Subject: Mecanum-wheel loader robot kit, 30,000 a year

Hello,

We sell construction toys under our own brand and have them made under contract. We want a radio-controlled loader kit: a robot on four mecanum wheels that scoops things up, carries them and tips them out, with its own handset. It is for children of ten and up, who build it with hand tools in an afternoon. Anything greasy or fiddly must come ready built. Parents pay for something that looks like engineering, so its structure should be seen and bolted together, not hidden in a shell.

It carries 400 g and tips it over the rim of a toy box 180 mm high. A full bucket should rise from bottom to top within 4 seconds. On the level it should reach 0.8 m/s, and it should climb a 10 degree ramp fully loaded. A 5 mm cable or carpet edge must not lift a wheel off the floor, because then it no longer steers.

With the arm down it must fit a shelf space 450 mm long, 240 mm wide and 300 mm high. Vehicle and handset together, batteries in, should stay under 1.8 kg. It runs 30 minutes on a charge and recharges from a USB socket. The handset takes ordinary AA cells (IEC LR6). It is used indoors and must pass EN 71 and EN 62115.

Ex-works cost should be no more than 35 euros, tooling spread over the first two years.

The manufacturer has presses, moulding machines, lathes, mills, laser cutting, board assembly and a wire shop. It buys from die casters, foundries, extruders, sintering and metal injection moulding firms, spring makers, rubber moulders, gear cutters and platers.

Please send us a design and tell us where it falls short.

Regards,
Product management, construction toys

---

**What 400 g does to a small vehicle**

1. **Load cases.** I aim for a vehicle of about 1.2 kg, so 1.6 kg laden.
   - Ramp: 1.6 × 9.81 × sin 10° = 2.7 N. On wheels of 52 mm radius that is 0.035 N m each.
   - Tipping: with the arm level the load hangs 113 mm ahead of the front axles, giving 3.9 N × 0.113 m = 0.44 N m. The empty vehicle's centre of gravity must then lie at least 0.44 / 11.7 N = 38 mm behind those axles. Half the 222 mm wheelbase is 111 mm.

**Lifting without spilling**

2. **A parallelogram arm.** A single arm turns the bucket as it rises, so the child or a sensor must keep correcting it. Two pairs of 207 mm links, 50 mm apart, keep the carrier upright. The lift torque also no longer depends on where the load lies in the bucket: 3.9 N × 0.207 m = 0.81 N m, and about 1.2 N m with the weight of tool and links.

3. **Mast height from the toy box.** The lift axis is at 199 mm and the links swing from 42.5° below level to 25.5° above. Raised and tipped, the teeth hang at 206 mm. Every millimetre off the masts comes off that height. With the arm down, the tilt axis is at 68 mm and the teeth, 95 mm from it, reach the floor.

4. **Lift gearing.** Five spur stages (481 to 1) and a 16/84 pair give 2,526 to 1. At 90% a stage, 1.2 N m asks 0.89 mN m of a motor that stalls at 4. The arm then moves at 21°/s and takes 3.2 s. Near the end of a charge, at 3.2 V, it takes 3.9 s, where a 15/85 pair on the same centres would need about 4.1 s. The bucket's worm train (1,415 to 1) would also hold the load, but with the same final pair it needs 7 s even empty. So the lift stays all spur, and the motor's own drag must hold the arm.

5. **Clutches, not limit switches.** At its 1 A limit the motor could put 3.6 N m into the arm, or 107 N on a tooth of the lift gear. Switches would add wiring and still not protect the gears from a child's hand. Each of the two tool drives has a friction clutch that slides at 0.38 N m. With 10% lost in the last pair, the lift needs 1.2 / (5.25 × 0.9) = 0.25 N m there. At slip the last cluster's teeth carry 0.38 / 0.0108 = 35 N, about 47 MPa, too much for acetal in service. The two clusters before each clutch are therefore case-hardened steel.

**Keeping four mecanum wheels on the floor**

6. **Nine rollers a wheel.** Measured along its axis, a 45 mm tread at 45° spans 41.5° of the wheel, and nine need 40° each. Eight of the same length would leave a 3.5° gap and a bump.

7. **Sprung corners.** On a rigid frame, one wheel on a cable lifts another. Each wheel hangs on a 54 mm swing arm, with 11.7 mm of travel in front and 19 mm behind. A front spring gives 1.3 N/mm × 3.1 mm = 4 N at ride height and 11 N at full stroke. The rear struts have longer rods, and springs with twice the coils: 0.65 N/mm × 6.2 mm = 4 N, and 7.5 N at full stroke. With the front struts at the rear too, a full bucket would leave the rear wheels an estimated 0.8 mm of drop with the arm low, enough for a 3 mm edge, and none at full reach.

8. **The gear case is the swing arm.** A separate arm and gearbox would be more pieces for the same job. The motor lies beside the axle and points inboard, which keeps the vehicle 211 mm wide.

9. **Three stages, 41.6 to 1.** Two stages (12.2 to 1) would ask 3.5 mN m of the motor on the ramp, above the 2.7 it gives at 1 A. With three, it turns about 185 rpm at 0.04 N m, which is 1.0 m/s.

10. **Plain bores.** An 8 mm hub at 185 rpm slides at 0.08 m/s. Greased plastic does that, and the cost aim rules out ball bearings.

**A frame to be seen**

11. **One extrusion, ten bars.** Cross beams, posts, uprights and link spacers are all cut from one 24 × 7 mm section in 6063, with two screw ports 16 mm apart. A moulded tub would need a large tool and hide the structure. One die for ten bars a kit serves the cost.

12. **Stamped 5052 plates.** Rails, braces, links, carrier and bucket plates are pierced and blanked. At 60,000 rails and 120,000 links a year, dies beat laser time. If one 2.66 mm link took the whole lift torque, its slotted section would see about 17 MPa.

13. **Bucket width from the wheels.** The lowered bucket's back lies between the front wheels, which leave 115 mm. It is 110 mm wide at most.

**Power and hands**

14. **Six equal motors.** One 130-size motor type drives everything. Three dual bridges limit each to 1 A.

15. **Battery.** One 3.7 V, 1.5 Ah cell gives 1.5 × 3.7 / 8.5 W = 0.65 h. A 1.2 Ah cell of the same size would give 0.52 h, and fall short of half an hour once it had lost about 5% of its capacity. The cell's plug comes out of a pocket under the control box for charging, on a USB lead that comes in the kit. Both battery doors have captive screws in brass inserts, because a toy's battery compartment should need a tool and leave no loose screw.

16. **Cables.** Six two-core leads have plugs at the motors and in the box lid. The bucket's lead wraps round the pivots and slackens as the arm rises.

**Making**
- Extruded, sawn, drilled, tapped: frame bars and spacers.
- Stamped: plates; the carrier is also bent.
- Moulded in ABS: cases, strut tubes and ends, wheel plates, bucket, guard, control box, handset.
- Moulded in acetal or nylon: light gears, worm, lift gear, bushes.
- Metal injection moulded: clutch hubs and steel clusters.
- Moulded rollers: PP cores with TPE treads.
- Sawn, turned or cut from wire: tubes, axles, shafts.
- Headed or coiled from wire: strut rods and springs.
- Bought: motors, cells, charging lead, switches, stick modules, connectors, pins, disc springs, screws.

**Assembly**
- At the factory: close the six gear units, stack the clutches, and build wheels, struts, control box and handset.
- At home:
  1. Bolt beams and rails, then hold the control box under the beams; the screws of the uprights and posts will fix it.
  2. Put the lift drive on its upright; stand up uprights and posts; fit the braces; plug the leads into the control box.
  3. Hang lower links, upper links and bucket unit.
  4. Slide in the swing shafts and clip them.
  5. Fit struts, the closer-wound pair at the rear, then rear guard and wheels, with the rollers in an X from above.
- Service: a wheel comes off with one screw, and a drive unit after its wheel, strut and shaft.

**Check against the brief**
- 30,000 a year: not shown. The processes suit it, but mould cavities and cycle times must be worked out: 72 treads a kit make 2.16 million a year.
- 400 g: met by calculation for the lift, at 0.25 N m against 0.38 at the lift clutch. A load heaped on the teeth asks 3.9 × 0.095 = 0.37 N m of the tilt clutch before the bucket's own weight, so it may slip. Its disc springs must be squeezed harder; 0.1 mm more adds about a tenth.
- 180 mm rim: met, 206 mm at ride height and an estimated 193 mm while a full bucket presses the front springs down and lifts the tail. At the very ends of the spring travel it is still 206 − 8.5 − 19 × 87 / 222 = 190 mm. The soft rear springs cause 2 mm of the drop to 193 mm: they let the tail rise an estimated 5 mm more, which lowers the teeth, 87 mm ahead of the front axles, by 5 × 87 / 222 = 2 mm. The teeth are then only 35 mm ahead of the wheels.
- Rise within 4 s: met by calculation with the worst torque throughout at the cell's rated 3.7 V, 3.2 s; not shown near the end of a charge, at 3.2 V, where the sum gives 3.9 s. As 90% a stage is assumed, the lift must still be timed with a full bucket at 3.2 V. If it is slow, a 17/83 pair on the same centres brings the sum to 3.7 s.
- 0.8 m/s: met by calculation, 1.0 m/s.
- 10° ramp: torque met, 0.035 N m against 0.05 rated; grip to be tested.
- 5 mm edge: met by estimate when empty, not shown with a full bucket at full reach. On four equal springs it would ask about 1.25 mm of each wheel; the softer rear pair takes two thirds of the twist, 2 × 1.25 × 2/3 = 1.7 mm. At full reach a full bucket leaves each rear spring an estimated 0.6 N, so it is (4 − 0.6) / 0.65 = 5.2 mm longer than at ride height. That lifts the tail 8.3 mm of the 10.5 mm that the rear wheels can drop, and leaves 2.2 mm. The spring goes slack after 0.6 / 0.65 × 8.3 / 5.2 = 1.47 mm of that, when the four wheels have taken up 3 × 1.47 = 4.4 mm of the edge. The other 0.6 mm falls to the slack wheel alone, which then needs 2.1 mm in all and presses on the floor only by its own weight. With so little to spare, the 0.6 N must be worked out from the drawn masses, and the rear rods lengthened if it is less; it must still be tried on a 5 mm cable with a full bucket.
- Shelf space: met, 396 × 211 × 260 mm.
- 1.8 kg: met by estimate. The target was 1.41 kg, but the pieces as drawn come nearer 1.6 kg. At that weight the ramp asks about 0.04 N m of each wheel, still within its rating.
- 30 minutes: met by calculation, 39 minutes with a new cell, and 31 with a fifth of its capacity gone.
- AA cells: met in length, 56 mm for at most 50.5 mm. An LR6 may be 14.5 mm thick, and the door's ribs leave just that, so they must be lower.
- USB charging: met by the kit's charging lead, which contains a charger for one lithium-ion cell. It limits the current to 0.45 A, within a USB socket's 0.5 A, and stops at 4.2 V. A charge takes 1.5 / 0.45 = 3.3 h, and somewhat longer as the current falls at the end. Lead and battery are still to be tested together.
- EN 71, EN 62115: to be tested. The lift's open gear pair can nip a finger and needs a guard, which isn't in the model yet.
- An afternoon's build: to be tested with children.
- Greasy or fiddly work ready built: missed. The lift's last gear pair and the pivots of the arm, swing arms and struts run greased but are fitted at home; they must come assembled or be shown to run dry.
- 35 euros: not costed. Pieces, labour and tooling over 60,000 kits must be added up before release. One extrusion, one motor type, plain bores and shared gears serve it.

Other trade-offs: motor drag must hold about 0.25 mN m when the arm is up, to be tested. If it can't, a loaded bucket could sink onto a child's hand, and a balance spring on the lower links must take part of the weight. Its force and its anchors are still to be worked out, and the model doesn't have it. All six motors at their limit draw 6 A through a 4 A resettable fuse, which may open if that lasts. The controller cuts a stalled motor after two seconds; the fuse must be shown to hold that long. At full spring travel the front motor caps pass the lowered links by an estimated 2 mm.

Release waits for every change, sum and test still open above, EN 71 and EN 62115 included; the drag test decides on the balance spring.

design.py (build123d, millimetres) builds the pieces and their assembly, and ends with product, the parts list, where each made piece names the folder of its shop programs. Its other words: bodies: what moves as one, the first standing still; joins: how the copies of a body hold; joints: a tree, each at 0 in the pose drawn; flexible: thin and springy; stops: copies that meet at the end of a range; loops: pins that close a linkage; couples: gears, screws, belts and cables; rolls: how it runs on the floor; springs: their two ends; cables: drawn only; order: each copy with the way it comes from, and how far; show: about six seconds of the product at work; along: threaded on before the wire is fixed; beside: lies by the product; digs: goes into the ground; yearly: how many are made in a year; spec: the ratings, loads, sizes and flows of such a product; drives: what moves each axis; tools: tool points with their payload. Part 1 of 3:

FILE: design.py
"""Radio-controlled loader kit: four mecanum wheels on sprung swing arms, a parallelogram arm, a tipping bucket and a handset."""

import math
from functools import cache

from build123d import *


# ---- Mouldings and fasteners
DRAFT, LEAST_DRAFT, WALL, PLAY = 1.0, 0.6, 1.5, 0.1
SHUT_OFF = 3  # degrees at which the halves of a mould shut on each other
SMALL_PILOT, SMALL_CLEAR, PILOT, CLEAR = 1.7, 2.4, 2.3, 3.2  # for 2.2 and 2.9 tapping screws
M3_CLEAR, M4_CLEAR, SHAFT_D, SHAFT_HOLE = 3.4, 4.4, 4, 4.2
SHEET, LINK_T = 1.9, 2.66
TUBE_D, TUBE_WALL = 6.35, 1.0

# ---- Frame: beams, posts, uprights and link spacers are cut from one extrusion
BAR_W, BAR_T, BAR_WALL, PORT_X, PORT_D, SLOT_W, PORT_THREAD = 24, 7, 1.0, 8, 3.3, 3, 10.5
BEAM_X, BEAM_Z, BEAM_L, GUARD_SCREW_Y = 40, 79, 94, 12
BEAM_TOP, BEAM_LOW, RAIL_Y = BEAM_Z + BAR_T / 2, BEAM_Z - BAR_T / 2, BEAM_L / 2
POST_Y, POST_TOP, UPRIGHT_TOP, BRACE_Z, BRACE_W = 33.5, 147, 259.5, 125, 10.5
POST_OUT, POST_IN = POST_Y + BAR_T / 2, POST_Y - BAR_T / 2
RAIL_END, RAIL_FOOT, RAIL_TOP, RAIL_LOW, RAIL_HOLE_Z = 70.5, 57, 84, 57.5, 62.5
RAIL_OUTLINE = [(-RAIL_FOOT, RAIL_LOW, 6), (RAIL_FOOT, RAIL_LOW, 6), (RAIL_END, BEAM_Z - 5, 5), (RAIL_END, RAIL_TOP, 4), (-RAIL_END, RAIL_TOP, 4), (-RAIL_END, BEAM_Z - 5, 5)]
PORTS = [end * BEAM_X + way * PORT_X for end in (-1, 1) for way in (-1, 1)]
GUARD_T, GUARD_X, GUARD_R, GUARD_NECK, GUARD_HEAD, GUARD_RIM, GUARD_EDGE = 1.8, 104, 46, 22, 122, 5, 11

# ---- Motors and gears
MOTOR_R, MOTOR_FLAT, MOTOR_L, MOTOR_SOCKET = 10, 7.5, 25, (-16, -21.5)  # 130-size can; its socket's mouth in x and z
SPINDLE_L, BEARING_D, BEARING_FLAT = 9.5, 10, 3.9  # its shaft, and the boss of its rear bearing
CAP_EAR, CAP_EAR_T, CAP_SLIT = 11.8, 1.6, [(-15, -3.7), (-7.5, -3.7), (-7.5, 3.7), (-15, 3.7)]
SLEEVE_SCREWS, SLEEVE_WINDOW = [(9.6, 8.4), (-9.6, -8.4)], [(-7.5, -9), (6.5, -9), (6.5, -6), (-7.5, -6)]
FINE, COARSE, SHIFT, BACKLASH = 0.5, 0.6, 0.4, 0.05
PINION_Z, CLUSTER_Z, OUTPUT_Z = 10, 34, 36
CLUSTER_T, CLUSTER_H, FINAL_H, LEVEL, OUTPUT_T, PINION_H = 1.8, 4.7, 7.2, 2.4, 4.5, 4
FINE_GAP, COARSE_GAP = FINE * (PINION_Z + CLUSTER_Z) / 2, COARSE * (PINION_Z + OUTPUT_Z) / 2
PIN_D, PIN_SEAT, PIN_BOSS, HUB_D, HUB_BORE, HEX = 2, 2.16, 3.9, 8, 8.2, 5
PRESS, ABS_PRESS, SOFT_PRESS = 0.06, 0.02, 0.2  # interference in nylon and acetal, in ABS, and in elastomer
OUTPUT_R, CLUSTER_R, BOSS_D, BOSS_R = 13.4, 11, 5.6, 3.4  # case outline round an output gear, a cluster and a screw boss
OUTPUT_HUB, OUTPUT_FLOOR, HEX_GRIP, PILOT_MEET = (-7.5, 11.5), (-5.8, -4), 7.5, 5.7
WORM_R, WORM_L, WORM_LEAD, WORM_Z = 2.6, 12, math.pi * FINE, 2.5

# ---- Slip clutch of the lift and the tilt, along z
CLUTCH_HUB, CLUTCH_SHOULDER, CLUTCH_FLATS, CLUTCH_BORE, HEX_PLAY = (-9.3, 8.5), -6.2, 7.2, 7.4, 0.06
CLUTCH_R, CLUTCH_GEAR_Z, CLUTCH_WEB, CLUTCH_FLANGE, CLUTCH_PLATE_T = 8.25, 0.3, (2.35, 3.95), 1.2, 0.76
DISC_D, DISC_BORE, DISC_T, DISC_CONE, DISC_SQUEEZE = 16, 8.2, 0.4, 0.5, 0.35  # DIN 2093 C 16: 0.1 more or less squeeze changes its force by a tenth
CIRCLIP_T, GROOVE_D, GROOVE_W = 0.8, 7.6, 0.9  # DIN 471 for an 8 mm shaft
DISC_Z = CLUTCH_WEB[0] - CLUTCH_PLATE_T - 2 * DISC_T - DISC_CONE + DISC_SQUEEZE
GROOVE_Z = DISC_Z - CIRCLIP_T


def polar(r, degrees, about=(0, 0)):
    return about[0] + r * math.cos(math.radians(degrees)), about[1] + r * math.sin(math.radians(degrees))


def bearing(a, b):
    return math.degrees(math.atan2(b[1] - a[1], b[0] - a[0]))


def meet(a, ra, b, rb, side):
    """The point ra from a and rb from b; side 1 is left of the way from a to b."""
    d = math.dist(a, b)
    return polar(ra, bearing(a, b) + side * math.degrees(math.acos((ra * ra + d * d - rb * rb) / (2 * ra * d))), a)


# ---- Wheel drive: x runs from the swing shaft to the axle, z outboard
SWING_X, SWING_L, SWING_DROP, SWING_RANGE, REAR_LOW, SWING_SHAFT_L = 64.5, 54, 30, (-4, 10), -14, 106  # the rear arms hang lower, as a full bucket lifts the tail
DRIVE_Y, DRIVE_RIM, DRIVE_T, DRIVE_HUB, DRIVE_LEVEL, DRIVE_PIN = 33.3, 13.5, 19.5, 11, 5, (1.7, 16)
DRIVE_OUT, DRIVE_MOTOR, DRIVE_EYE, LUG_TOP, LUG_STEP, LUG_SPIGOT = (SWING_L, 0), (20.5, -10.5), (39, 27.5), 8.8, 20.5, 13.7
DRIVE_B = polar(COARSE_GAP, 192, DRIVE_OUT)
DRIVE_A = meet(DRIVE_MOTOR, FINE_GAP, DRIVE_B, FINE_GAP, -1)
DRIVE_SCREWS = [polar(CAP_EAR, 90, DRIVE_MOTOR), polar(CAP_EAR, -90, DRIVE_MOTOR), (45, 13.5)]
DRIVE_BELT = [(*DRIVE_SCREWS[0], BOSS_R), (*DRIVE_MOTOR, 8), (*DRIVE_SCREWS[1], BOSS_R), (*DRIVE_OUT, OUTPUT_R), (*DRIVE_SCREWS[2], BOSS_R)]
PIVOT_D, NECK_RIB = 7.6, (1.1, -18)  # the rib's thickness and bearing
DRIVE_NECK = [(0, 0, 4.2), (21, -12, 7), (24, 0, 5)]
LUG_NOTCH = [(25, LUG_STEP), (55, LUG_STEP), (55, 40), (25, 40)]
DRIVE_LUG = [(34, 5, 3), (44, 7, 3), (*DRIVE_EYE, 4.6)]

# ---- Strut, along z from its upper eye
STRUT_Y, EYE_T, EYE_D, EYE_BORE, BUSH_D = 44.5, 4.4, 10, 6.2, 6
STRUT_D, STRUT_BORE, STRUT_TOP, STRUT_END, STRUT_FLOOR, ROD_D, ROD_HEAD = 10, 7, 9, 50, 2, 3, (6, 1.8)
STRUT_CAP, SEAT_D, SEAT_UP, SEAT_T, ROD_GRIP, RING_T, RING_FLUTES = 17.5, 18, 13, 2, 8, 3.5, 16
SPRING_D, SPRING_WIRE, SPRING_COILS, SPRING_FREE = 17, 1.3, 5, 45.5
REAR_COILS, REAR_FREE = 10, 48.6  # the rear springs: the same wire at half the rate

# ---- Mecanum wheel, z outward from its middle
WHEEL_R, WHEEL_Y, ROLLERS, ROLLER_R, ROLLER_PIN, AXLE_L = 52, 80.5, 9, 42, 56, 56
TREAD_SEAM, TREAD_L, TREAD_END, TREAD_T, TREAD_LIP = 0.25, 22.5, 7, 1.0, 1.4
CORE_L, CORE_END, CORE_GROOVE, CORE_D, CORE_LAND, CORE_DISCS, CORE_DISC_T = 25, 9, 7.7, 4.2, 1.5, (7.5, 14), 1
LUG_IN, LUG_OUT, PLATE_TOP, PLATE_T, PLATE_FLOOR, BARREL_R = 25.3, 29.3, 23, 2.1, 1.4, 27.6
LUG_FOOT = 14  # a lug's flat underside, 1 mm clear of the next roller
ROOT, SHOULDER, VALLEY, LUG_TIP = (25.2, 18.4), (33.5, 15), (30.4, 24.6), (42.2, 19.2, 4.4)
WHEEL_SCREWS, WHEEL_PEG, SPOKES, RIM_R, CAP_SEAT = [polar(13, a) for a in (0, 144, -144)], polar(20, 72), 5, 31, 14.6
WHEEL_TURN = {(-1, -1): 174, (1, -1): -1, (-1, 1): 27, (1, 1): 10}

# ---- Arm
LIFT_Z, LINK_RISE, LINK_L, LINK_W, LINK_DROP, LIFT_RANGE = 199, 50, 207, 13, 42.5, 68
SPACER_L, SPACERS, LINK_SLOTS, SLOT_H, LINK_HOLES = 29, (80, 156), ((15, 14), (56.5, 22), (105, 23), (131, 23), (184, 23)), 5.5, (27.6, 41)  # the first takes the lift gear's bolt, whose head just clears the gear's rim
LINK_OUT = SPACER_L / 2 + LINK_T
ARM_SHAFT_L, CARRIER_SHAFT_L, SHAFT_THREAD = 88, 52, 9  # the thread runs out 2.5 pitches short of the nut
LIFT_MODULE, LIFT_GEAR_Z, LIFT_PINION_Z, LIFT_GEAR_T, LIFT_PINION_T, LIFT_PEG = 0.8, 84, 16, 6, 7.5, 19.3
LIFT_AXLE_Z = LIFT_Z - LIFT_MODULE * (LIFT_GEAR_Z + LIFT_PINION_Z) / 2
LIFT_AXLE_L, LIFT_AXLE_HOLE = 37.5, 8.5
LIFT_GEAR_GAP, LIFT_GEAR_RIB, STOP_T, STOP_L, STOP_R = 1, 64, 2.8, 12, 30.8  # the gear stands clear of the upper link

# ---- Lift gearbox: x forward and y up from its axle, z toward the upright
LIFT_RIM, LIFT_COVER, LIFT_LEVEL, LIFT_PIN, LIFT_MOTOR, LIFT_MOTOR_TURN, LIFT_EAR_H = 18.3, 3, 3.3, (0.8, 20), (-4, 23.6), -80, 7.6
LIFT_DRUM_D, LIFT_DRUM_H = 21, 2.5
LIFT_B = polar(COARSE_GAP, 72)
LIFT_A = meet(LIFT_MOTOR, FINE_GAP, LIFT_B, FINE_GAP, -1)
LIFT_SCREWS = [polar(CAP_EAR, LIFT_MOTOR_TURN + a, LIFT_MOTOR) for a in (90, -90)]
LIFT_EARS = [(-PORT_X, 35), (PORT_X, -23)]
LIFT_BELT = [(0, 0, OUTPUT_R), (*LIFT_B, CLUSTER_R), (*LIFT_SCREWS[0], BOSS_R), (*LIFT_MOTOR, 7), (*LIFT_SCREWS[1], BOSS_R), (*LIFT_A, CLUSTER_R)]

# ---- Carrier, tilt gearbox and bucket: x forward and y up from the tilt axle, z across
TILT_AHEAD, TILT_ABOVE, TILT_RANGE, CHEEK_Y = 25.5, 9, (-4, 75), 17.4
CARRIER_FRONT, CARRIER_BAND = 21.3, (18, 28)
CARRIER_PIVOTS = [(-TILT_AHEAD, -TILT_ABOVE), (-TILT_AHEAD, LINK_RISE - TILT_ABOVE)]
CARRIER_BEND = CARRIER_FRONT - 2 * SHEET
CHEEK = [(CARRIER_BEND, CARRIER_BAND[0], 0), (14.5, CARRIER_BAND[0], 1.5), (9, -11, 9), (-31.5, -16, 6), (-31.5, 47, 6), (-9, 47, 8), (15, CARRIER_BAND[1], 2), (CARRIER_BEND, CARRIER_BAND[1], 0)]
CHEEK_WINDOW, CHEEK_HOLE = [(10, 26.5, 1), (-9.5, 42, 3), (-19.5, 42, 2), (-19.5, 26.5, 1.5)], 7
TILT_SEAM, TILT_DEEP, TILT_SHALLOW, TILT_MOTOR, TOWER_H, TILT_PIN = -2, 13.1, 9.1, (-3, 42), 28.6, (-6, 20)
TILT_A, TILT_BOLTS, TILT_SCREWS = (TILT_MOTOR[0] + FINE * (CLUSTER_Z / 2 - SHIFT) + WORM_R, 31), [(-12, 20.5), (-13.5, 9)], [(13.3, 8.6), (-11.5, 38.5)]
TILT_B = polar(FINE_GAP, -90, TILT_A)
TILT_C = meet(TILT_B, FINE_GAP, (0, 0), COARSE_GAP, -1)
TILT_BELT = [(0, 0, OUTPUT_R), (*TILT_SCREWS[0], BOSS_R), (*TILT_B, CLUSTER_R), (TILT_A[0] + CLUSTER_R - 3, TILT_MOTOR[1] - 3, 3), (TILT_SCREWS[1][0], TILT_MOTOR[1] - 3.5, 3.5), (*TILT_BOLTS[1], 4)]
BUCKET_W, BUCKET_WALL, BUCKET_TURN, TEETH, BUCKET_RIBS = 110, 1.7, 46, 12, 10  # the bucket's y points out of its mouth
BUCKET_SIDE = [(-66, 74, 0), (-59, 8, 27), (-8.5, 8, 29), (-1, 52, 0)]
BUCKET_MOUTH, BUCKET_LIP, TOOTH_L = [(-2, 46.5), (-31, 46.5), (-61, 62.5)], 64, 5.5
EAR_Y, EAR_T, EAR_WEB, EAR_SCREWS = 19.9, 8, 2.2, [(-8.5, 7.5), (-16.7, 4.8)]
EAR_POCKET = [(-20.3, 2.6, 1), (-6.6, 4.2, 1), (-6.4, 22.5, 0.5), (-14.5, 13.2), (-23, 8.4, 0.6)]
TILT_AXLE_L = 2 * (EAR_Y + EAR_T + SHEET)

# ---- Control box
BOX_X, BOX_Y, BOX_LOW, BOX_TOP, FLANGE_X, FLANGE_T = 24, 43, 59, 90, 36.3, 2
BOX_SCREWS = [(x, y) for x in (-18.6, 18.6) for y in (-37.6, 37.6)]
BAY_X, BAY_Y, PACK_D, PACK_L, PACK_Y, DOOR_SCREWS = 9.8, 39.5, 18.6, 67, 5.5, [(-15, -24), (15, 24)]
POCKET_X, POCKET_Y, POCKET_TOP, PLUG_Y, PACK_WIRE = (11.1, 22.1), (-33, 14), 74, 4, 1.6  # beside the bay, for the pack's plug
BOARD_T, BOARD_Z, BOARD_SIZE, BOARD_SCREWS = 1.6, 81.4, (43, 67), [(-17.5, 29.5), (17.5, 29.5), (17.5, -29.5), (-17.5, -8.8)]
SOCKETS, PACK_PADS = [(x, y) for x in (-6, 8) for y in (-4, 5, 14)], [(14.4, -23.5), (18.8, -23.5)]  # plus, minus
SOCKET, PLUG, PLUG_HEAD, SOCKET_PINS = (5.9, 4.5, 6), (4.8, 3.4, 4.8), 2, 0.55  # JST PH, two ways; its pins stand off its middle
BIG_SOCKET, BIG_PLUG, BIG_HEAD, BIG_PITCH = (10.2, 5.2, 12), (8.6, 3.8, 6), 8, 5  # XT30
CAPTIVE_L, CAPTIVE_NECK, CAPTIVE_WELL, INSERT_D, INSERT_L = 10, (2.3, 6.3), 4.8, 4, 4  # M3 screws of both battery doors, in brass inserts
SPIGOT = 1  # the screw bosses of the box's lid and the handset's front go this far into the other half
CORE_WIRE = 1.2
POWER_AT, BUTTON_D, SPEAKER_AT, SPEAKER_D, SPEAKER_T, LAMP_AT = (5, -22), 12, (1, 29), 20, 3.4, (16, -15)
SPEAKER_WIRES = [(SPEAKER_AT[0] + s * 8, SPEAKER_AT[1] - 1) for s in (-1, 1)]

# ---- Handset: x right, y up, z out of its face
PAD_AT, PAD_TURN, PAD_WALL, PAD_FRONT, PAD_BACK = (220, -167.5), -51, 1.6, 13, 21
PAD_RIM = [(0, 132), (30, 130), (50, 126.5), (60, 120), (67, 107), (74, 86), (78.5, 58), (79, 30), (75, 9), (69.5, 1.5), (64, 0), (58.5, 2), (54.5, 9), (48.5, 30), (43, 44), (34, 49.5), (18, 50), (0, 50)]
PAD_FACE = [(0, 128.5), (29, 126.5), (47, 123), (55, 117), (60, 105), (65, 85), (68, 58), (69, 34), (68, 19), (66.3, 14), (64.3, 13), (62.3, 14), (60.5, 19), (57, 35), (50, 52), (37, 60), (18, 61), (0, 61)]
FRONT_ROWS = [(0, 0), (0.3, 0.03), (0.58, 0.15), (0.8, 0.38), (0.94, 0.68), (1, 1)]  # share of the depth, share of the way from rim to face
BACK_ROWS = [(0, 0), (0.28, 0.015), (0.52, 0.045), (0.74, 0.2), (0.91, 0.55), (1, 1)]
ANTENNA = [(-16, 126, 0), (16, 126, 0), (8.5, 147.5, 9), (-8.5, 147.5, 9)]
ANTENNA_H, ANTENNA_SCREW = 6.5, (0, 138)
SHOULDER_AT, SHOULDER_LEAN, SHOULDER_KEY, SHOULDER_PROUD, SHOULDER_FLANGE, SHOULDER_STEM = (39.5, 128.4), 10, (20, 8.8), 2.2, -2.1, -3.6
ANGLED_AXIS, ANGLED_PINS = 4, 3.85  # a right-angle tactile switch: its plunger's height over the board, and its tip's reach past the pins
STICKS, STICK_HOLE, STICK_BEZEL, STICK_TILT = [(-43.5, 110), (43.5, 110)], 18, 25.5, 20
STICK_W, STICK_H, STICK_PIVOT, STICK_LEGS, STICK_LEG_HOLE, STICK_POTS = 13.2, 11.2, 6.2, (6.325, 5), 1.5, 8.73  # the usual 13 mm thumbstick module
KEYS, KEY_D = [polar(10.3, a, (x, 85)) for x in (-18.7, 18.7) for a in (0, 90, 180, 270)], 9
PAD_POWER, PAD_POWER_D, PAD_LAMP, SWITCH_BODY, SWITCH_H, KEY_STROKE = (0, 106.5), 12, (0, 93), 3.5, 5, 0.3
PAD_BOARD_Z, PAD_BOARD = -1.8, [(-40, 57, 2), (40, 57, 2), (56, 100, 3), (56, 121.5, 5), (30, 126, 3), (-30, 126, 3), (-56, 121.5, 5), (-56, 100, 3)]
PAD_BOARD_SCREWS = [(x * s, y) for x, y in ((35, 70), (24, 112)) for s in (-1, 1)]
PAD_SCREWS = [(x * s, y) for x, y in ((63.5, 30), (57, 88)) for s in (-1, 1)]
CELL_D, CELL_L, CELL_PITCH, CELL_Y, CELL_ROOM, CONTACT_T, CELL_DEPTH = 14.3, 50.3, 14.8, 93, 56, 1, 15  # IEC LR6
CELL_ROWS = [CELL_Y + (k - 1.5) * CELL_PITCH for k in range(4)]
CELL_Z, PAD_DOOR_SCREWS = CELL_DEPTH - PAD_BACK - CELL_D / 2 - PLAY, [(s * 34.5, CELL_Y) for s in (-1, 1)]
CONTACTS = [(-1, CELL_ROWS[0], 1), (1, CELL_Y - CELL_PITCH, 2), (-1, CELL_Y, 2), (1, CELL_Y + CELL_PITCH, 2), (-1, CELL_ROWS[3], 1)]  # end, y, cells
CONTACT_W, CONTACT_H, TAG, CELL_SOCKET = {1: 11, 2: 11 + CELL_PITCH}, 14.5, (2.4, 3), (-41, 80)


# ======== Sketches and features that many pieces share


def outline(corners):
    """A face through corners (x, y) or (x, y, radius)."""
    if sum(a[0] * b[1] - a[1] * b[0] for a, b in zip(corners, [*corners[1:], corners[0]])) < 0:
        corners = corners[::-1]
    points, turns = [Vector(c[0], c[1]) for c in corners], []
    for k, (p, corner) in enumerate(zip(points, corners)):
        r = corner[2] if len(corner) > 2 else 0
        a, b = (points[k - 1] - p).normalized(), (points[(k + 1) % len(points)] - p).normalized()
        half = math.acos(max(-1, min(1, a.dot(b)))) / 2
        turns.append((p + a * (r / math.tan(half)), p + (a + b).normalized() * (r / math.sin(half) - r), p + b * (r / math.tan(half))) if r else (p,))
    edges = [Edge.make_three_point_arc(*t) for t in turns if len(t) == 3]
    edges += [Edge.make_line(s[-1], t[0]) for s, t in zip(turns, turns[1:] + turns[:1]) if (s[-1] - t[0]).length > 1e-5]
    face = Face(Wire(edges))
    return face if face.normal_at().Z > 0 else -face


def belt(circles, inset=0):
    """Corners of the outline that wraps circles (x, y, radius), listed anticlockwise."""
    ways = [bearing(a, b) - math.degrees(math.acos((a[2] - b[2]) / math.dist(a[:2], b[:2]))) for a, b in zip(circles, circles[1:] + circles[:1])]
    corners = []
    for k, (x, y, r) in enumerate(circles):
        turn = (ways[k] - ways[k - 1]) % 360
        parts = 2 if turn > 150 else 1
        half = turn / parts / 2
        corners += [(*polar((r - inset) / math.cos(math.radians(half)), ways[k - 1] + (2 * j + 1) * half, (x, y)), r - inset) for j in range(parts)]
    return corners


def oblong(x0, x1, y0, y1, r=0):
    return [(x0, y0, r), (x1, y0, r), (x1, y1, r), (x0, y1, r)]


def hexagon(flats):
    return [polar(flats / math.sqrt(3), 60 * k) for k in range(6)]


def two_flats(d, flats):
    """Corners of a circle with a flat toward +y and -y."""
    r, y = d / 2, flats / 2
    x = math.sqrt(r * r - y * y)
    return [(x, -y), (r * r / x, 0, r), (x, y), (-x, y), (-r * r / x, 0, r), (-x, -y)]


def flipped(corners, hand=-1):
    return [(c[0], hand * c[1], *c[2:]) for c in corners]


def prism(corners, z0, z1, mode=Mode.ADD, taper=DRAFT, on=Plane.XY):
    """Extrudes an outline from z0, narrowing toward z1."""
    face = on * Pos(Z=z0) * (corners if isinstance(corners, Face) else outline(corners))
    return extrude(face if z1 > z0 else -face, abs(z1 - z0), taper=taper, mode=mode)


def cut(corners, z0, z1, taper=0, on=Plane.XY):
    return prism(corners, z0, z1, Mode.SUBTRACT, taper, on)


def bosses(spots, d, z0, z1, mode=Mode.ADD, taper=DRAFT, on=Plane.XY):
    """Round bosses, d across at z0 and narrowing toward z1."""
    high, foot = abs(z1 - z0), (Align.CENTER, Align.CENTER, Align.MIN)
    with Locations(*(on.location * Location((*p, z0), (0 if z1 > z0 else 180, 0, 0)) for p in spots)):
        if taper:
            return Cone(d / 2, d / 2 - high * math.tan(math.radians(taper)), high, align=foot, mode=mode)
        return Cylinder(d / 2, high, align=foot, mode=mode)


def holes(spots, d, z0, z1, taper=0, on=Plane.XY):
    return bosses(spots, d, z0, z1, Mode.SUBTRACT, taper, on)


def pilots(spots, d, z0, z1):
    """Holes on drafted core pins, d across at their mouth z0."""
    return holes(spots, d, z0, z1, LEAST_DRAFT)


def bores(spots, d, z0, z1):
    """Holes on drafted core pins, d across at their far end z1."""
    return pilots(spots, d + 2 * abs(z1 - z0) * math.tan(math.radians(LEAST_DRAFT)), z0, z1)


def turned(section, mode=Mode.ADD):
    """Revolves a section of corners (r, z) about z."""
    return revolve(Plane.XZ * outline(section), Axis.Z, mode=mode)


def gear_outline(module, teeth, shift):
    """Involute teeth of 20 degrees, the first on +x."""
    angle, pitch = math.radians(20), module * teeth / 2
    base, tip, root = pitch * math.cos(angle), pitch + module * (1 + shift), pitch - module * (1.25 - shift)
    thick = module * (math.pi / 2 + 2 * shift * math.tan(angle)) - BACKLASH
    involute = lambda a: math.tan(a) - a
    half = lambda r: math.degrees(thick / 2 / pitch + involute(angle) - involute(math.acos(min(base / r, 1))))
    start = max(root, base)
    flank = [(r, half(r)) for r in (root if start - root < 0.2 else start, start + (tip - start) * 0.45, tip)]
    edges = []
    for k in range(teeth):
        at, after = 360 * k / teeth, 360 * (k + 1) / teeth
        edges += [Edge.make_three_point_arc(*(polar(r, at + side * a) for r, a in flank)) for side in (-1, 1)]
        edges.append(Edge.make_line(polar(tip, at - half(tip)), polar(tip, at + half(tip))))
        r, a = flank[0]
        gap = [polar(r, at + a), *([polar(root, at + a), polar(root, after - a)] if r > root else []), polar(r, after - a)]
        edges += [Edge.make_line(p, q) for p, q in zip(gap, gap[1:])]
    face = Face(Wire(edges))
    return face if face.normal_at().Z > 0 else -face


def can_outline(grow=0):
    """The section of a 130-size motor."""
    r, flat = MOTOR_R + grow, MOTOR_FLAT + grow
    x = math.sqrt(r * r - flat * flat)
    return Face(Wire([Edge.make_three_point_arc((x, -flat), (r, 0), (x, flat)), Edge.make_line((x, flat), (-x, flat)),
                      Edge.make_three_point_arc((-x, flat), (-r, 0), (-x, -flat)), Edge.make_line((-x, -flat), (x, -flat))]))


MIDDLE = [(0, 0)]


# ======== Frame


def bar_section():
    """Two closed cells, each with a screw port, and a slot between them that opens to +y."""
    x, y, ring = SLOT_W / 2 + 1.2, BAR_T / 2 - BAR_WALL, PORT_D / 2 + 1.2
    with BuildSketch() as section:
        RectangleRounded(BAR_W, BAR_T, 0.5)
        add(outline(oblong(-SLOT_W / 2, SLOT_W / 2, -y, BAR_T)), mode=Mode.SUBTRACT)
        for s in (-1, 1):
            add(outline([(s * x, -y, 0.5), (s * (PORT_X - 1), -y, 0.5), (s * (PORT_X - ring), -1.1, 1), (s * (PORT_X - ring), 1.1, 1), (s * (PORT_X - 1), y, 0.5), (s * x, y, 0.5)]), mode=Mode.SUBTRACT)
        with Locations((-PORT_X, 0), (PORT_X, 0)):
            Circle(PORT_D / 2, mode=Mode.SUBTRACT)
    return section.sketch


def bar(length, cross=(), tapped=()):
    """A length of the extrusion with cross holes (x, z, d), its ports tapped M4 at the ends named."""
    with BuildPart() as part:
        extrude(bar_section(), length)
        for x, z, d in cross:
            holes([(x, z)], d, -BAR_T, BAR_T, on=Plane.XZ)
        for z in tapped:
            holes([(-PORT_X, 0), (PORT_X, 0)], 4, z, abs(z - PORT_THREAD))
    return part.part


BRACE_HOLES = [(x, BRACE_Z - BEAM_TOP, M4_CLEAR) for x in (-PORT_X, PORT_X)]
BARS = {
    "beam": (BEAM_L, [*((x, RAIL_Y + s * POST_Y, M4_CLEAR) for x in (-PORT_X, PORT_X) for s in (-1, 1)), *((0, RAIL_Y + s * GUARD_SCREW_Y, M3_CLEAR) for s in (-1, 1))], (0, BEAM_L)),
    "post": (POST_TOP - BEAM_TOP, BRACE_HOLES, (0,)),
    "upright": (UPRIGHT_TOP - BEAM_TOP, [*BRACE_HOLES, *((0, LIFT_Z + up - BEAM_TOP, SHAFT_HOLE) for up in (0, LINK_RISE)), (0, LIFT_AXLE_Z - BEAM_TOP, LIFT_AXLE_HOLE),
                                         *((-x, LIFT_AXLE_Z + y - BEAM_TOP, CLEAR) for x, y in LIFT_EARS)], (0,)),
    "spacer": (SPACER_L, (), ()),
}


def make_cross_beam():
    return bar(*BARS["beam"])


def make_post():
    return bar(*BARS["post"])


def make_upright():
    return bar(*BARS["upright"])


def make_link_spacer():
    return bar(*BARS["spacer"])


def plate(corners, thickness, rounds, windows=()):
    """A flat stamping with round holes (x, y, d) and shaped windows."""
    with BuildPart() as part:
        prism(corners, 0, thickness, taper=0)
        for x, y, d in rounds:
            holes([(x, y)], d, 0, thickness)
        for window in windows:
            cut(window, 0, thickness)
    return part.part


PLATES = {
    "rail": (RAIL_OUTLINE, SHEET, [*((x, BEAM_Z, M4_CLEAR) for x in PORTS), *((x, BEAM_Z, SHAFT_HOLE) for x in (-SWING_X, SWING_X)), *((x, RAIL_HOLE_Z, SHAFT_HOLE) for x in (PORTS[0], 0, PORTS[3]))], []),
    "brace": (oblong(PORTS[1] - BRACE_W / 2, PORTS[3] + BRACE_W / 2, -BRACE_W / 2, BRACE_W / 2, 5), SHEET, [(x, 0, M4_CLEAR) for x in PORTS[1:]], []),
    "link": (oblong(-LINK_W / 2, LINK_L + LINK_W / 2, -LINK_W / 2, LINK_W / 2, LINK_W / 2), LINK_T,
             [*((x, 0, SHAFT_HOLE) for x in (0, LINK_L)), *((x, 0, CLEAR) for x in LINK_HOLES), *((x + way * PORT_X, 0, CLEAR) for x in SPACERS for way in (-1, 1))],
             [oblong(x - long / 2, x + long / 2, -SLOT_H / 2, SLOT_H / 2, SLOT_H / 2) for x, long in LINK_SLOTS]),
    "bucket": (belt([(0, 0, 6), (*EAR_SCREWS[0], 4), (*EAR_SCREWS[1], 4)]), SHEET, [(*p, CLEAR) for p in EAR_SCREWS], [hexagon(HEX + PLAY)]),
}


def make_side_rail():
    return plate(*PLATES["rail"])


def make_brace():
    return plate(*PLATES["brace"])


def make_link():
    return plate(*PLATES["link"])


def make_bucket_plate():
    return plate(*PLATES["bucket"])


TUBES = {"swing": 2 * (DRIVE_Y - DRIVE_HUB - PLAY), "link": SPACER_L - 2 * PLAY, "side": POST_IN - LINK_OUT - 2 * PLAY}


def tube(length):
    with BuildPart() as part:
        bosses(MIDDLE, TUBE_D, 0, length, taper=0)
        holes(MIDDLE, TUBE_D - 2 * TUBE_WALL, 0, length)
    return part.part


def make_swing_tube():
    return tube(TUBES["swing"])


def make_link_tube():
    return tube(TUBES["link"])


def make_side_tube():
    return tube(TUBES["side"])


CLIP_Y, CLIP_HOLE, END_CHAMFER = RAIL_Y + SHEET + 1.1, 1.2, 0.5


def shaft(length):
    with BuildPart() as part:
        Cylinder(SHAFT_D / 2, length)
        chamfer(part.edges().filter_by(GeomType.CIRCLE), END_CHAMFER)
    return part.part


def make_arm_shaft():
    return shaft(ARM_SHAFT_L)


def make_carrier_shaft():
    return shaft(CARRIER_SHAFT_L)


def make_swing_shaft():
    with BuildPart() as part:
        add(shaft(SWING_SHAFT_L))
        holes([(0, -CLIP_Y), (0, CLIP_Y)], CLIP_HOLE, -SHAFT_D, SHAFT_D, on=Plane.YZ)
    return part.part


def guard_head(r):
    """The part of a circle about the guard's centre that lies behind the struts."""
    y = math.sqrt(r * r - (GUARD_HEAD - GUARD_X) ** 2)
    return (GUARD_HEAD, -y), (GUARD_X + r, 0), (GUARD_HEAD, y)


def make_rear_guard():
    outer, inner = guard_head(GUARD_R), guard_head(GUARD_R - 2)
    with BuildPart() as part:
        with BuildSketch():
            with BuildLine():
                ThreePointArc(*outer)
                Polyline(outer[2], (GUARD_HEAD, GUARD_NECK), (BEAM_X - 9, GUARD_NECK), (BEAM_X - 9, -GUARD_NECK), (GUARD_HEAD, -GUARD_NECK), outer[0])
            make_face()
        extrude(amount=GUARD_T)
        with BuildSketch(Plane.XY.offset(GUARD_T)):
            with BuildLine():
                ThreePointArc(*outer)
                ThreePointArc(*inner)
                Line(outer[0], inner[0])
                Line(outer[2], inner[2])
            make_face()
        extrude(amount=GUARD_RIM, taper=2)
        with BuildPart():  # stiffening edges, deepest over the swing shaft, and ribs beside the screws
            for s in (-1, 1):
                prism(oblong(BEAM_X - 7, GUARD_X + 37, s * (GUARD_NECK - 2.3), s * (GUARD_NECK - 0.3)), GUARD_T, GUARD_T + GUARD_EDGE)
                prism(oblong(BEAM_X + s * 4.4, BEAM_X + s * 6, 1 - GUARD_NECK, GUARD_NECK - 1), GUARD_T, GUARD_T + 6)
            side = [(BEAM_X - 8, 0), (BEAM_X - 8, 8), (SWING_X - 12, GUARD_T + GUARD_EDGE + 0.5), (SWING_X + 3, GUARD_T + GUARD_EDGE + 0.5), (GUARD_X + 38, 4), (GUARD_X + 38, 0)]
            prism(side, -GUARD_R, GUARD_R, Mode.INTERSECT, 0, Plane.XZ)
        cut(oblong(BEAM_X + BAR_W / 2 + 0.5, SWING_X - 2, -16, 16, 3), 0, GUARD_T)  # way for the rear leads
        holes([(BEAM_X, s * GUARD_SCREW_Y) for s in (-1, 1)], M3_CLEAR, 0, GUARD_T)
    return part.part


# ======== Gears but for the lift wheel


def make_motor_pinion():
    """Pressed onto the knurled shaft as far as the press's depth stop."""
    with BuildPart() as part:
        extrude(gear_outline(FINE, PINION_Z, SHIFT), PINION_H)
        holes(MIDDLE, PIN_D - PRESS, 0, PINION_H)
    return part.part


def cluster(module, height):
    with BuildPart() as part:
        extrude(gear_outline(FINE, CLUSTER_Z, -SHIFT), CLUSTER_T)
        prism(gear_outline(module, PINION_Z, SHIFT), CLUSTER_T, height, taper=0)
        holes(MIDDLE, PIN_D + PLAY, 0, height)
    return part.part


def make_cluster_gear():
    return cluster(FINE, CLUSTER_H)


def make_final_cluster():
    return cluster(COARSE, FINAL_H)


def make_steel_cluster():
    """The two clusters before each clutch are of case-hardened steel, greased on their pins: acetal teeth would see 47 MPa when it slips."""
    return cluster(FINE, CLUSTER_H)


def make_steel_final_cluster():
    return cluster(COARSE, FINAL_H)


def make_output_gear():
    """A screw through the floor of its hub holds the wheel's axle; the screw's head takes the inward thrust."""
    with BuildPart() as part:
        extrude(gear_outline(COARSE, OUTPUT_Z, -SHIFT), OUTPUT_T)
        turned([(5.2, 1.8), (8.1, 1.8), (8.3, OUTPUT_T), (5, OUTPUT_T)], Mode.SUBTRACT)
        bosses(MIDDLE, HUB_D, *OUTPUT_HUB, taper=0)
        cut(hexagon(HEX - PRESS), OUTPUT_FLOOR[1], OUTPUT_HUB[1])
        cut(hexagon(HEX + 1.2 * PLAY), OUTPUT_HUB[1], OUTPUT_FLOOR[1] + HEX_GRIP, taper=0.64)
        holes(MIDDLE, 5.9, OUTPUT_HUB[0], OUTPUT_FLOOR[0])
        holes(MIDDLE, CLEAR, *OUTPUT_FLOOR)
    return part.part


def make_clutch_gear():
    """Turns on the hub; both faces of its web are friction faces."""
    low, top, (under, face) = CLUTCH_GEAR_Z, CLUTCH_GEAR_Z + OUTPUT_T, CLUTCH_WEB
    with BuildPart() as part:
        prism(gear_outline(COARSE, OUTPUT_Z, -SHIFT), low, top, taper=0)
        holes(MIDDLE, 2 * CLUTCH_R, low, under)
        holes(MIDDLE, 2 * CLUTCH_R, face, top)
        holes(MIDDLE, HUB_D + PLAY, low, top)
    return part.part


def make_clutch_hub():
    """Its flats drive the plate, its groove sets the springs' squeeze, and the axle slides through it."""
    face, (foot, top) = CLUTCH_WEB[1], CLUTCH_HUB
    with BuildPart() as part:
        bosses(MIDDLE, DISC_D - 0.2, face, face + CLUTCH_FLANGE, taper=0)
        bosses(MIDDLE, HUB_D, face, top, taper=0)
        prism(two_flats(HUB_D, CLUTCH_FLATS), face, CLUTCH_SHOULDER, taper=0)
        bosses(MIDDLE, CLUTCH_FLATS - PLAY / 2, CLUTCH_SHOULDER, foot, taper=0)
        turned(oblong(GROOVE_D / 2, HUB_D, GROOVE_Z, GROOVE_Z + GROOVE_W), Mode.SUBTRACT)
        cut(hexagon(HEX + HEX_PLAY), foot, top)
        cut(hexagon(HEX + HEX_PLAY + 0.6), top, top - 0.6, taper=30)
    return part.part


CLUTCH_PLATE_HOLE = two_flats(HUB_D + PLAY, CLUTCH_FLATS + PLAY)


def make_clutch_plate():
    with BuildPart() as part:
        bosses(MIDDLE, DISC_D, 0, CLUTCH_PLATE_T, taper=0)
        cut(CLUTCH_PLATE_HOLE, 0, CLUTCH_PLATE_T)
    return part.part


def make_worm():
    """One start, right hand; a groove's middle crosses +x at z = 0. The motor's shaft is pressed to the bottom of its bore."""
    root, tip, slope = WORM_R - 1.25 * FINE, WORM_R + 0.8 * FINE, math.tan(math.radians(20))
    half = lambda r: WORM_LEAD / 4 + 0.02 + (r - WORM_R) * slope
    section = Plane.XZ * outline([(root, -half(root)), (tip + 0.1, -half(tip + 0.1)), (tip + 0.1, half(tip + 0.1)), (root, half(root))])
    groove = Solid.sweep(section, Edge.make_helix(WORM_LEAD, WORM_LEAD, WORM_R), is_frenet=True)
    with BuildPart() as part:
        Cylinder(tip, WORM_L, rotation=(0, 0, 45), align=(Align.CENTER, Align.CENTER, Align.MIN))
        for k in range(-1, int(WORM_L / WORM_LEAD) + 2):
            add(Pos(Z=k * WORM_LEAD) * groove, mode=Mode.SUBTRACT, clean=False)
        holes(MIDDLE, PIN_D - PRESS, 0, SPINDLE_L - WORM_Z)
    return part.part


LIFT_GEAR_HUB, LIFT_GEAR_SEAT = POST_IN - LINK_OUT - 2 * PLAY, 5.8
STOP_REACH = POST_IN - LINK_OUT + 2.5


def make_lift_gear():
    """Three pads hold it off the lower link, which runs along +x; a peg in the link's slot and a bolt carry the torque.
    With the arm down the upper link lands on the lug on its back; with the arm up the lug on its rim meets the upright."""
    back, face, rim = LIFT_GEAR_GAP, LIFT_GEAR_GAP + LIFT_GEAR_T, LIFT_MODULE * LIFT_GEAR_Z / 2 - 3
    web, landing = back + 1.8, LINK_W / 2 - LINK_RISE * math.cos(math.radians(LINK_DROP))
    meets = -math.degrees(math.acos((BAR_W / 2 + STOP_T / 2) / STOP_R))
    raised = Plane.XY.rotated((0, 0, LIFT_RANGE - LINK_DROP - 180))
    with BuildPart() as part:
        prism(gear_outline(LIFT_MODULE, LIFT_GEAR_Z, -0.2), back, face, taper=0)
        holes(MIDDLE, 2 * rim, face, web, taper=DRAFT)
        for k in range(3):
            prism(oblong(-rim - 0.5, rim + 0.5, -0.65, 0.65), web, web + 2.8, on=Plane.XY.rotated((0, 0, LIFT_GEAR_RIB + 60 * k)))
        bosses(MIDDLE, 9, web, LIFT_GEAR_HUB)
        bosses([(LINK_HOLES[0], 0)], 7, web, LIFT_GEAR_SEAT)
        for x, d in ((0, 12), (LIFT_PEG, 8), (LINK_HOLES[0], 7)):
            bosses([(x, 0)], d, back, 0)
        bosses([(LIFT_PEG, 0)], SLOT_H - PLAY, 0, 0.3 - LINK_T, taper=0)
        prism(oblong(-STOP_L / 2, STOP_L / 2, landing, landing + STOP_T, 0.6), back, 0.3 - LINK_T, taper=0)
        prism(belt([(*polar(STOP_R, meets + a), STOP_T / 2 + 0.1) for a in (0, math.degrees(STOP_L / STOP_R))]), web, STOP_REACH, taper=LEAST_DRAFT, on=raised)
        holes([(LIFT_PEG, 0)], 2.6, -LINK_T, back)
        holes([(LINK_HOLES[0], 0)], CLEAR, 0, face)
        bores(MIDDLE, SHAFT_D + PLAY, LIFT_GEAR_HUB, 0)
    return part.part


LIFT_CLUTCH_Z = LIFT_LEVEL + 4 * LEVEL
LIFT_PINION_HUB = LIFT_AXLE_L - LIFT_PINION_T - (CLUTCH_HUB[1] - CLUTCH_HUB[0]) - PLAY


def make_lift_pinion():
    """Slides onto the axle as far as the clutch."""
    with BuildPart() as part:
        extrude(gear_outline(LIFT_MODULE, LIFT_PINION_Z, 0.2), LIFT_PINION_T)
        bosses(MIDDLE, LIFT_AXLE_HOLE - PLAY, 0, 0.4 - LIFT_PINION_HUB, taper=LEAST_DRAFT)
        bosses(MIDDLE, HUB_D, 0.4 - LIFT_PINION_HUB, -LIFT_PINION_HUB, taper=30)
        cut(hexagon(HEX + PLAY), 0, LIFT_PINION_T)
        cut(hexagon(HEX + PLAY + 0.24), -LIFT_PINION_HUB, 0, taper=0.55)
    return part.part


AXLE_THREAD, AXLE_DRILL, AXLE_END = 8.5, 11, 4.4
AXLES = {"wheel": AXLE_L, "lift": LIFT_AXLE_L, "tilt": TILT_AXLE_L}


def axle(length):
    """Hexagon bar with a lead-in and an M3 thread in each end."""
    r, point = AXLE_END / 2, 1.25 / math.tan(math.radians(59))
    bore = [(0, 0), (1.5, 0), (1.5, AXLE_THREAD), (1.25, AXLE_THREAD), (1.25, AXLE_DRILL - point), (0, AXLE_DRILL)]
    with BuildPart() as part:
        prism(hexagon(HEX), 0, length, taper=0)
        turned([(0, 0), (r, 0), (r + 1, 1), (r + 1, length - 1), (r, length), (0, length)], Mode.INTERSECT)
        for end in (0, length):
            turned([(x, abs(end - z)) for x, z in bore], Mode.SUBTRACT)
    return part.part


def make_wheel_axle():
    return axle(AXLES["wheel"])


def make_lift_axle():
    return axle(AXLES["lift"])


def make_tilt_axle():
    return axle(AXLES["tilt"])


# ======== Gear cases


def motor_cap(length):
    """Slit for the motor's socket, and screwed to the gear case by two ears."""
    prism(can_outline(1.7), 0, -length, taper=LEAST_DRAFT)
    prism(oblong(-3, 3, -CAP_EAR - 3, CAP_EAR + 3, 2.9), 0, -CAP_EAR_T, taper=0)
    cut(can_outline(0.35), 0, -MOTOR_L, taper=LEAST_DRAFT)
    cut(CAP_SLIT, 0, -MOTOR_L, taper=3)
    holes([(0, -CAP_EAR), (0, CAP_EAR)], SMALL_CLEAR, 0, -CAP_EAR_T)


def make_motor_cap():
    """A cup over a wheel's motor, whose rear bearing shows through its end."""
    with BuildPart() as part:
        motor_cap(MOTOR_L + 1.3)
        holes(MIDDLE, BEARING_D + 2 * PLAY, -MOTOR_L, -MOTOR_L - 2)
    return part.part


def make_motor_sleeve():
    """Round the lift's motor, whose can shows through a vent."""
    with BuildPart() as part:
        motor_cap(MOTOR_L)
        bosses(SLEEVE_SCREWS, 4.8, 0, -MOTOR_L, taper=LEAST_DRAFT)
        pilots(SLEEVE_SCREWS, SMALL_PILOT, -MOTOR_L, 6 - MOTOR_L)
        cut(SLEEVE_WINDOW, -MOTOR_R - 2, -MOTOR_FLAT + 2, taper=DRAFT, on=Plane.XZ)
    return part.part


def bearing_outline(grow=0):
    r, x = BEARING_D / 2 + grow, BEARING_FLAT + grow
    y = math.sqrt(r * r - x * x)
    return Face(Wire([Edge.make_three_point_arc((x, y), (-r, 0), (x, -y)), Edge.make_line((x, -y), (x, y))]))


def make_motor_cover():
    """Closes the sleeve; the motor's rear bearing locates it."""
    with BuildPart() as part:
        prism(oblong(-MOTOR_R - 1.5, MOTOR_R + 1.5, -MOTOR_FLAT - 2, MOTOR_FLAT + 2, 3.5), 0, -WALL, taper=0)
        bosses(SLEEVE_SCREWS, 5.2, 0, -WALL, taper=0)
        cut(bearing_outline(PLAY), 0, -WALL)
        holes(SLEEVE_SCREWS, SMALL_CLEAR, 0, -WALL)
    return part.part


def drive_case(hand):
    """The swing arm: gear room, neck to the swing shaft, and lug for the strut. The neck's two walls and its rib hold the pivot tube over its whole height."""
    final = DRIVE_LEVEL + LEVEL
    with BuildPart() as part:
        for circles in (DRIVE_BELT, DRIVE_NECK, DRIVE_LUG):
            prism(belt(circles), DRIVE_RIM, 0)
        for circles in (DRIVE_NECK, DRIVE_LUG):
            cut(outline(belt(circles, WALL)).cut(outline(belt(DRIVE_BELT, -PLAY))).face(), DRIVE_RIM, WALL, taper=DRAFT)
        prism(oblong(0, DRIVE_MOTOR[0], -NECK_RIB[0] / 2 - 0.1, NECK_RIB[0] / 2 + 0.1), WALL, DRIVE_RIM, taper=LEAST_DRAFT, on=Plane.XY.rotated((0, 0, NECK_RIB[1])))
        cut(LUG_NOTCH, DRIVE_RIM, LUG_TOP, taper=3)
        cut(belt(DRIVE_BELT, WALL), DRIVE_RIM, WALL, taper=DRAFT)
        bosses(MIDDLE, PIVOT_D, WALL, DRIVE_RIM, taper=LEAST_DRAFT)
        bosses(MIDDLE, PIVOT_D, 0, -DRIVE_HUB, taper=LEAST_DRAFT)
        bosses([DRIVE_EYE], 7.8, WALL, LUG_TOP)
        bosses([DRIVE_EYE], BUSH_D, LUG_TOP, LUG_SPIGOT, taper=LEAST_DRAFT)
        bosses(DRIVE_SCREWS, BOSS_D, WALL, DRIVE_RIM, taper=LEAST_DRAFT)
        bosses(DRIVE_SCREWS, 3.6, DRIVE_RIM, DRIVE_RIM + 1.2, taper=0)
        bosses([DRIVE_A], PIN_BOSS + 0.6, WALL, DRIVE_LEVEL - PLAY)
        bosses([DRIVE_B], PIN_BOSS + 0.2, WALL, final - PLAY, taper=LEAST_DRAFT)
        bosses([DRIVE_OUT], 11, WALL, final - 0.5)
        holes([DRIVE_OUT], HUB_BORE + 0.1, final, WALL, taper=LEAST_DRAFT)
        holes([DRIVE_A, DRIVE_B], PIN_D - ABS_PRESS, final, DRIVE_PIN[0])
        holes([DRIVE_MOTOR], 6.1, 0, WALL)
        for mouth in (0, DRIVE_RIM + 1.2):
            pilots(DRIVE_SCREWS, SMALL_PILOT, mouth, PILOT_MEET)
        pilots([DRIVE_EYE], PILOT, LUG_SPIGOT, LUG_SPIGOT - 10)
        for mouth in (-DRIVE_HUB, DRIVE_RIM):
            bores(MIDDLE, SHAFT_D + 0.08, mouth, WALL / 2)
        if hand < 0:
            mirror(about=Plane.XZ, mode=Mode.REPLACE)
    return part.part


def drive_cover(hand):
    roof, final = DRIVE_T - WALL, DRIVE_LEVEL + LEVEL
    with BuildPart() as part:
        prism(belt(DRIVE_BELT), DRIVE_RIM, DRIVE_T)
        cut(belt(DRIVE_BELT, WALL), DRIVE_RIM, roof, taper=DRAFT)
        bosses(DRIVE_SCREWS, BOSS_D + 0.25, roof + 0.5, DRIVE_RIM)
        bosses([DRIVE_A], PIN_BOSS + 0.6, roof, DRIVE_LEVEL + CLUSTER_H + PLAY)
        bosses([DRIVE_B], PIN_BOSS + 0.4, roof, final + FINAL_H + PLAY)
        bosses([DRIVE_OUT], 11, roof, final + LEVEL + OUTPUT_T + 2 * PLAY)
        bosses([DRIVE_OUT], 11.5, DRIVE_T, DRIVE_T + 1.5)
        for mouth in (DRIVE_RIM, DRIVE_T + 2):
            bores([DRIVE_OUT], HUB_BORE - 0.05, mouth, DRIVE_T - WALL / 2)
        bores([DRIVE_A, DRIVE_B], PIN_SEAT, DRIVE_LEVEL, roof)
        bores(DRIVE_SCREWS, SMALL_CLEAR, DRIVE_RIM, DRIVE_T)
        holes(DRIVE_SCREWS, 3.6 + 2 * PLAY, DRIVE_RIM, DRIVE_RIM + 1.4)
        if hand < 0:
            mirror(about=Plane.XZ, mode=Mode.REPLACE)
    return part.part


def make_drive_case_a():
    return drive_case(1)


def make_drive_case_b():
    return drive_case(-1)


def make_drive_cover_a():
    return drive_cover(1)


def make_drive_cover_b():
    return drive_cover(-1)


LIFT_EAR_BELTS = [[(*LIFT_EARS[0], 3.7), (*LIFT_MOTOR, 6)], [(*LIFT_EARS[1], 3.7), (2, -5, 8)]]
LIFT_DOWEL, LIFT_SPIGOT = 2.6, 4  # they set the cover on the case; the cover's screw passes through the spigot

def make_lift_case():
    with BuildPart() as part:
        prism(belt(LIFT_BELT), LIFT_RIM, 0)
        for circles in LIFT_EAR_BELTS:
            prism(belt(circles), LIFT_RIM, LIFT_RIM - 2, taper=0)
        bosses(LIFT_EARS, 6.4, LIFT_RIM - 2, LIFT_RIM - LIFT_EAR_H)
        bosses(MIDDLE, LIFT_DRUM_D, 0, -LIFT_DRUM_H, taper=3)
        cut(belt(LIFT_BELT, WALL), LIFT_RIM, WALL, taper=DRAFT)
        holes(MIDDLE, LIFT_DRUM_D - 2 * WALL, WALL, WALL - LIFT_DRUM_H, taper=3)
        bosses(LIFT_SCREWS[:1], BOSS_D, WALL, LIFT_RIM, taper=LEAST_DRAFT)
        bosses(LIFT_SCREWS[1:], BOSS_D + 0.7, WALL, LIFT_RIM, taper=LEAST_DRAFT)
        bosses([LIFT_A], PIN_BOSS + 0.6, WALL, LIFT_LEVEL - PLAY)
        bosses([LIFT_B], PIN_BOSS + 0.2, WALL, LIFT_LEVEL + LEVEL - PLAY)
        bosses(MIDDLE, 9.8, WALL - LIFT_DRUM_H, LIFT_CLUTCH_Z + CLUTCH_SHOULDER - PLAY, taper=LEAST_DRAFT)
        holes(MIDDLE, CLUTCH_BORE, LIFT_CLUTCH_Z + CLUTCH_SHOULDER, WALL - LIFT_DRUM_H, taper=LEAST_DRAFT)
        holes([LIFT_A, LIFT_B], PIN_D - ABS_PRESS, LIFT_RIM, LIFT_PIN[0])
        holes([LIFT_MOTOR], 6.1, 0, WALL)
        pilots(LIFT_SCREWS, SMALL_PILOT, 0, PILOT_MEET + 2)
        pilots(LIFT_SCREWS[:1], LIFT_DOWEL + 2 * PLAY, LIFT_RIM, PILOT_MEET + 2)
        pilots(LIFT_SCREWS[1:], SMALL_PILOT + 0.05, LIFT_RIM, PILOT_MEET + 2)
        holes(LIFT_SCREWS[1:], LIFT_SPIGOT + 2 * PLAY, LIFT_RIM, LIFT_RIM - 1.2)
        pilots(LIFT_EARS, PILOT, LIFT_RIM - LIFT_EAR_H, LIFT_RIM)
    return part.part


def make_lift_cover():
    top = LIFT_RIM + LIFT_COVER
    with BuildPart() as part:
        for circles in (LIFT_BELT, *LIFT_EAR_BELTS):
            prism(belt(circles), LIFT_RIM, top, taper=0)
        bosses(LIFT_SCREWS[:1], LIFT_DOWEL, LIFT_RIM, LIFT_RIM - 2.4, taper=0)
        bosses(LIFT_SCREWS[:1], LIFT_DOWEL, LIFT_RIM - 2.4, LIFT_RIM - 3, taper=25)
        bosses(LIFT_SCREWS[1:], LIFT_SPIGOT, LIFT_RIM, LIFT_RIM - 1, taper=0)
        holes(LIFT_SCREWS[1:], SMALL_CLEAR, 0, top)
        bosses([LIFT_A], PIN_BOSS + 0.6, LIFT_RIM, LIFT_LEVEL + 2 * LEVEL + CLUSTER_H + PLAY)
        bosses([LIFT_B], PIN_BOSS + 0.2, LIFT_RIM, LIFT_LEVEL + 3 * LEVEL + FINAL_H + PLAY)
        holes(MIDDLE, HUB_BORE, 0, top)
        bores([LIFT_A, LIFT_B], PIN_SEAT - 0.08, LIFT_CLUTCH_Z - 1, top)
        holes(LIFT_EARS, CLEAR, 0, top)
    return part.part


TILT_LEVELS = [k * LEVEL - CLUSTER_T / 2 for k in range(4)]
TOWER_PLANE = Plane(origin=(*TILT_MOTOR, 0), x_dir=(1, 0, 0), z_dir=(0, 1, 0))
TILT_NOTCH, TILT_NOTCH_H = oblong(TILT_MOTOR[0] - 13, TILT_MOTOR[0] - 8, TILT_MOTOR[1] - MOTOR_SOCKET[1] - 3.1, TILT_MOTOR[1] - MOTOR_SOCKET[1] + 3.1), 2.4


def tilt_tower(grow, y0, y1, way):
    """Half of the room or the skin round the upright motor."""
    x, y = TILT_MOTOR
    with BuildPart() as part:
        prism(oblong(x - 15, x + 15, y + y0, y + y1), 0, way * 12)
        prism(can_outline(grow), y0 - 1, y1 + 1, Mode.INTERSECT, 0, TOWER_PLANE)
    return part.part


def tilt_half(way):
    """The deep half (1) or the shallow half (-1) of the tilt gearbox, from the seam at z = 0."""
    depth, cheek = way * (TILT_DEEP if way > 0 else TILT_SHALLOW), way * CHEEK_Y - TILT_SEAM
    floor, pins = depth - way * WALL, (TILT_A, TILT_B, TILT_C)
    faces = [z + h + PLAY for z, h in zip(TILT_LEVELS, (CLUSTER_H, CLUSTER_H, FINAL_H))] if way > 0 else [z - PLAY for z in TILT_LEVELS]
    with BuildPart() as part:
        prism(belt(TILT_BELT), 0, depth)
        add(tilt_tower(WALL + PLAY, -1, TOWER_H, way))
        cut(belt(TILT_BELT, WALL), 0, floor, taper=DRAFT)
        add(tilt_tower(PLAY, -0.15, TOWER_H - WALL + PLAY, way), mode=Mode.SUBTRACT)
        holes(MIDDLE, 6.1, -3, 1, on=TOWER_PLANE)
        cut(TILT_NOTCH, 0, way * TILT_NOTCH_H)
        bosses(TILT_SCREWS, 6.2, floor, 0, taper=LEAST_DRAFT)
        bosses(TILT_BOLTS, 6.4, floor, 0, taper=LEAST_DRAFT)
        bosses(TILT_BOLTS, 6.4, depth, cheek)
        for pin, z in zip(pins, faces):
            bosses([pin], PIN_BOSS + 0.4, floor, z, taper=LEAST_DRAFT)
        if way > 0:
            bosses(MIDDLE, 11.5, depth, depth + 1.5)
            bosses(pins, PIN_BOSS + 0.8, depth, sum(TILT_PIN) + 1.7, taper=5)
            for mouth in (floor - 1, depth + 2):
                bores(MIDDLE, HUB_BORE - 0.05, mouth, depth - WALL / 2)
            bores(pins, PIN_SEAT - 0.08, 0, sum(TILT_PIN) + 0.6)
            pilots(TILT_SCREWS, SMALL_PILOT, 0, floor)
            holes(TILT_SCREWS, 4 + 2 * PLAY, 0, 1.2)
        else:
            bosses(MIDDLE, 10.4, floor, 0)
            bosses(TILT_SCREWS, 4, 0, 1, taper=0)
            holes(MIDDLE, CLUTCH_BORE, 0, TILT_LEVELS[3] + CLUTCH_HUB[0] - PLAY, taper=LEAST_DRAFT)
            bores(MIDDLE, 6.4, 0, depth)
            holes(pins, PIN_D - ABS_PRESS, 0, TILT_PIN[0])
            bores(pins, PIN_D, TILT_LEVELS[2], TILT_PIN[0] + 4)
            bores(TILT_SCREWS, SMALL_CLEAR, 1, depth)
        for mouth in (0, cheek):
            bores(TILT_BOLTS, CLEAR, mouth, depth - way * WALL / 2)
    return part.part


def make_tilt_case():
    return tilt_half(-1)


def make_tilt_cover():
    return tilt_half(1)


# ======== Carrier and bucket

CHEEK_HOLES = [*((*p, SHAFT_HOLE) for p in CARRIER_PIVOTS), *((*p, M3_CLEAR) for p in TILT_BOLTS), (0, 0, CHEEK_HOLE)]


def make_carrier():
    """Two cheeks bent back from a band across the front."""
    outer, front = CHEEK_Y + SHEET, CARRIER_FRONT
    band = [(CARRIER_BEND, -outer), (front, -outer, 2 * SHEET), (front, outer, 2 * SHEET), (CARRIER_BEND, outer),
            (CARRIER_BEND, CHEEK_Y), (front - SHEET, CHEEK_Y, SHEET), (front - SHEET, -CHEEK_Y, SHEET), (CARRIER_BEND, -CHEEK_Y)]
    with BuildPart() as part:
        prism(band, -CARRIER_BAND[1], -CARRIER_BAND[0], taper=0, on=Plane.XZ)
        with Locations((0, 0, CHEEK_Y), (0, 0, -outer)):
            add(plate(CHEEK, SHEET, CHEEK_HOLES, [CHEEK_WINDOW]))
    return part.part
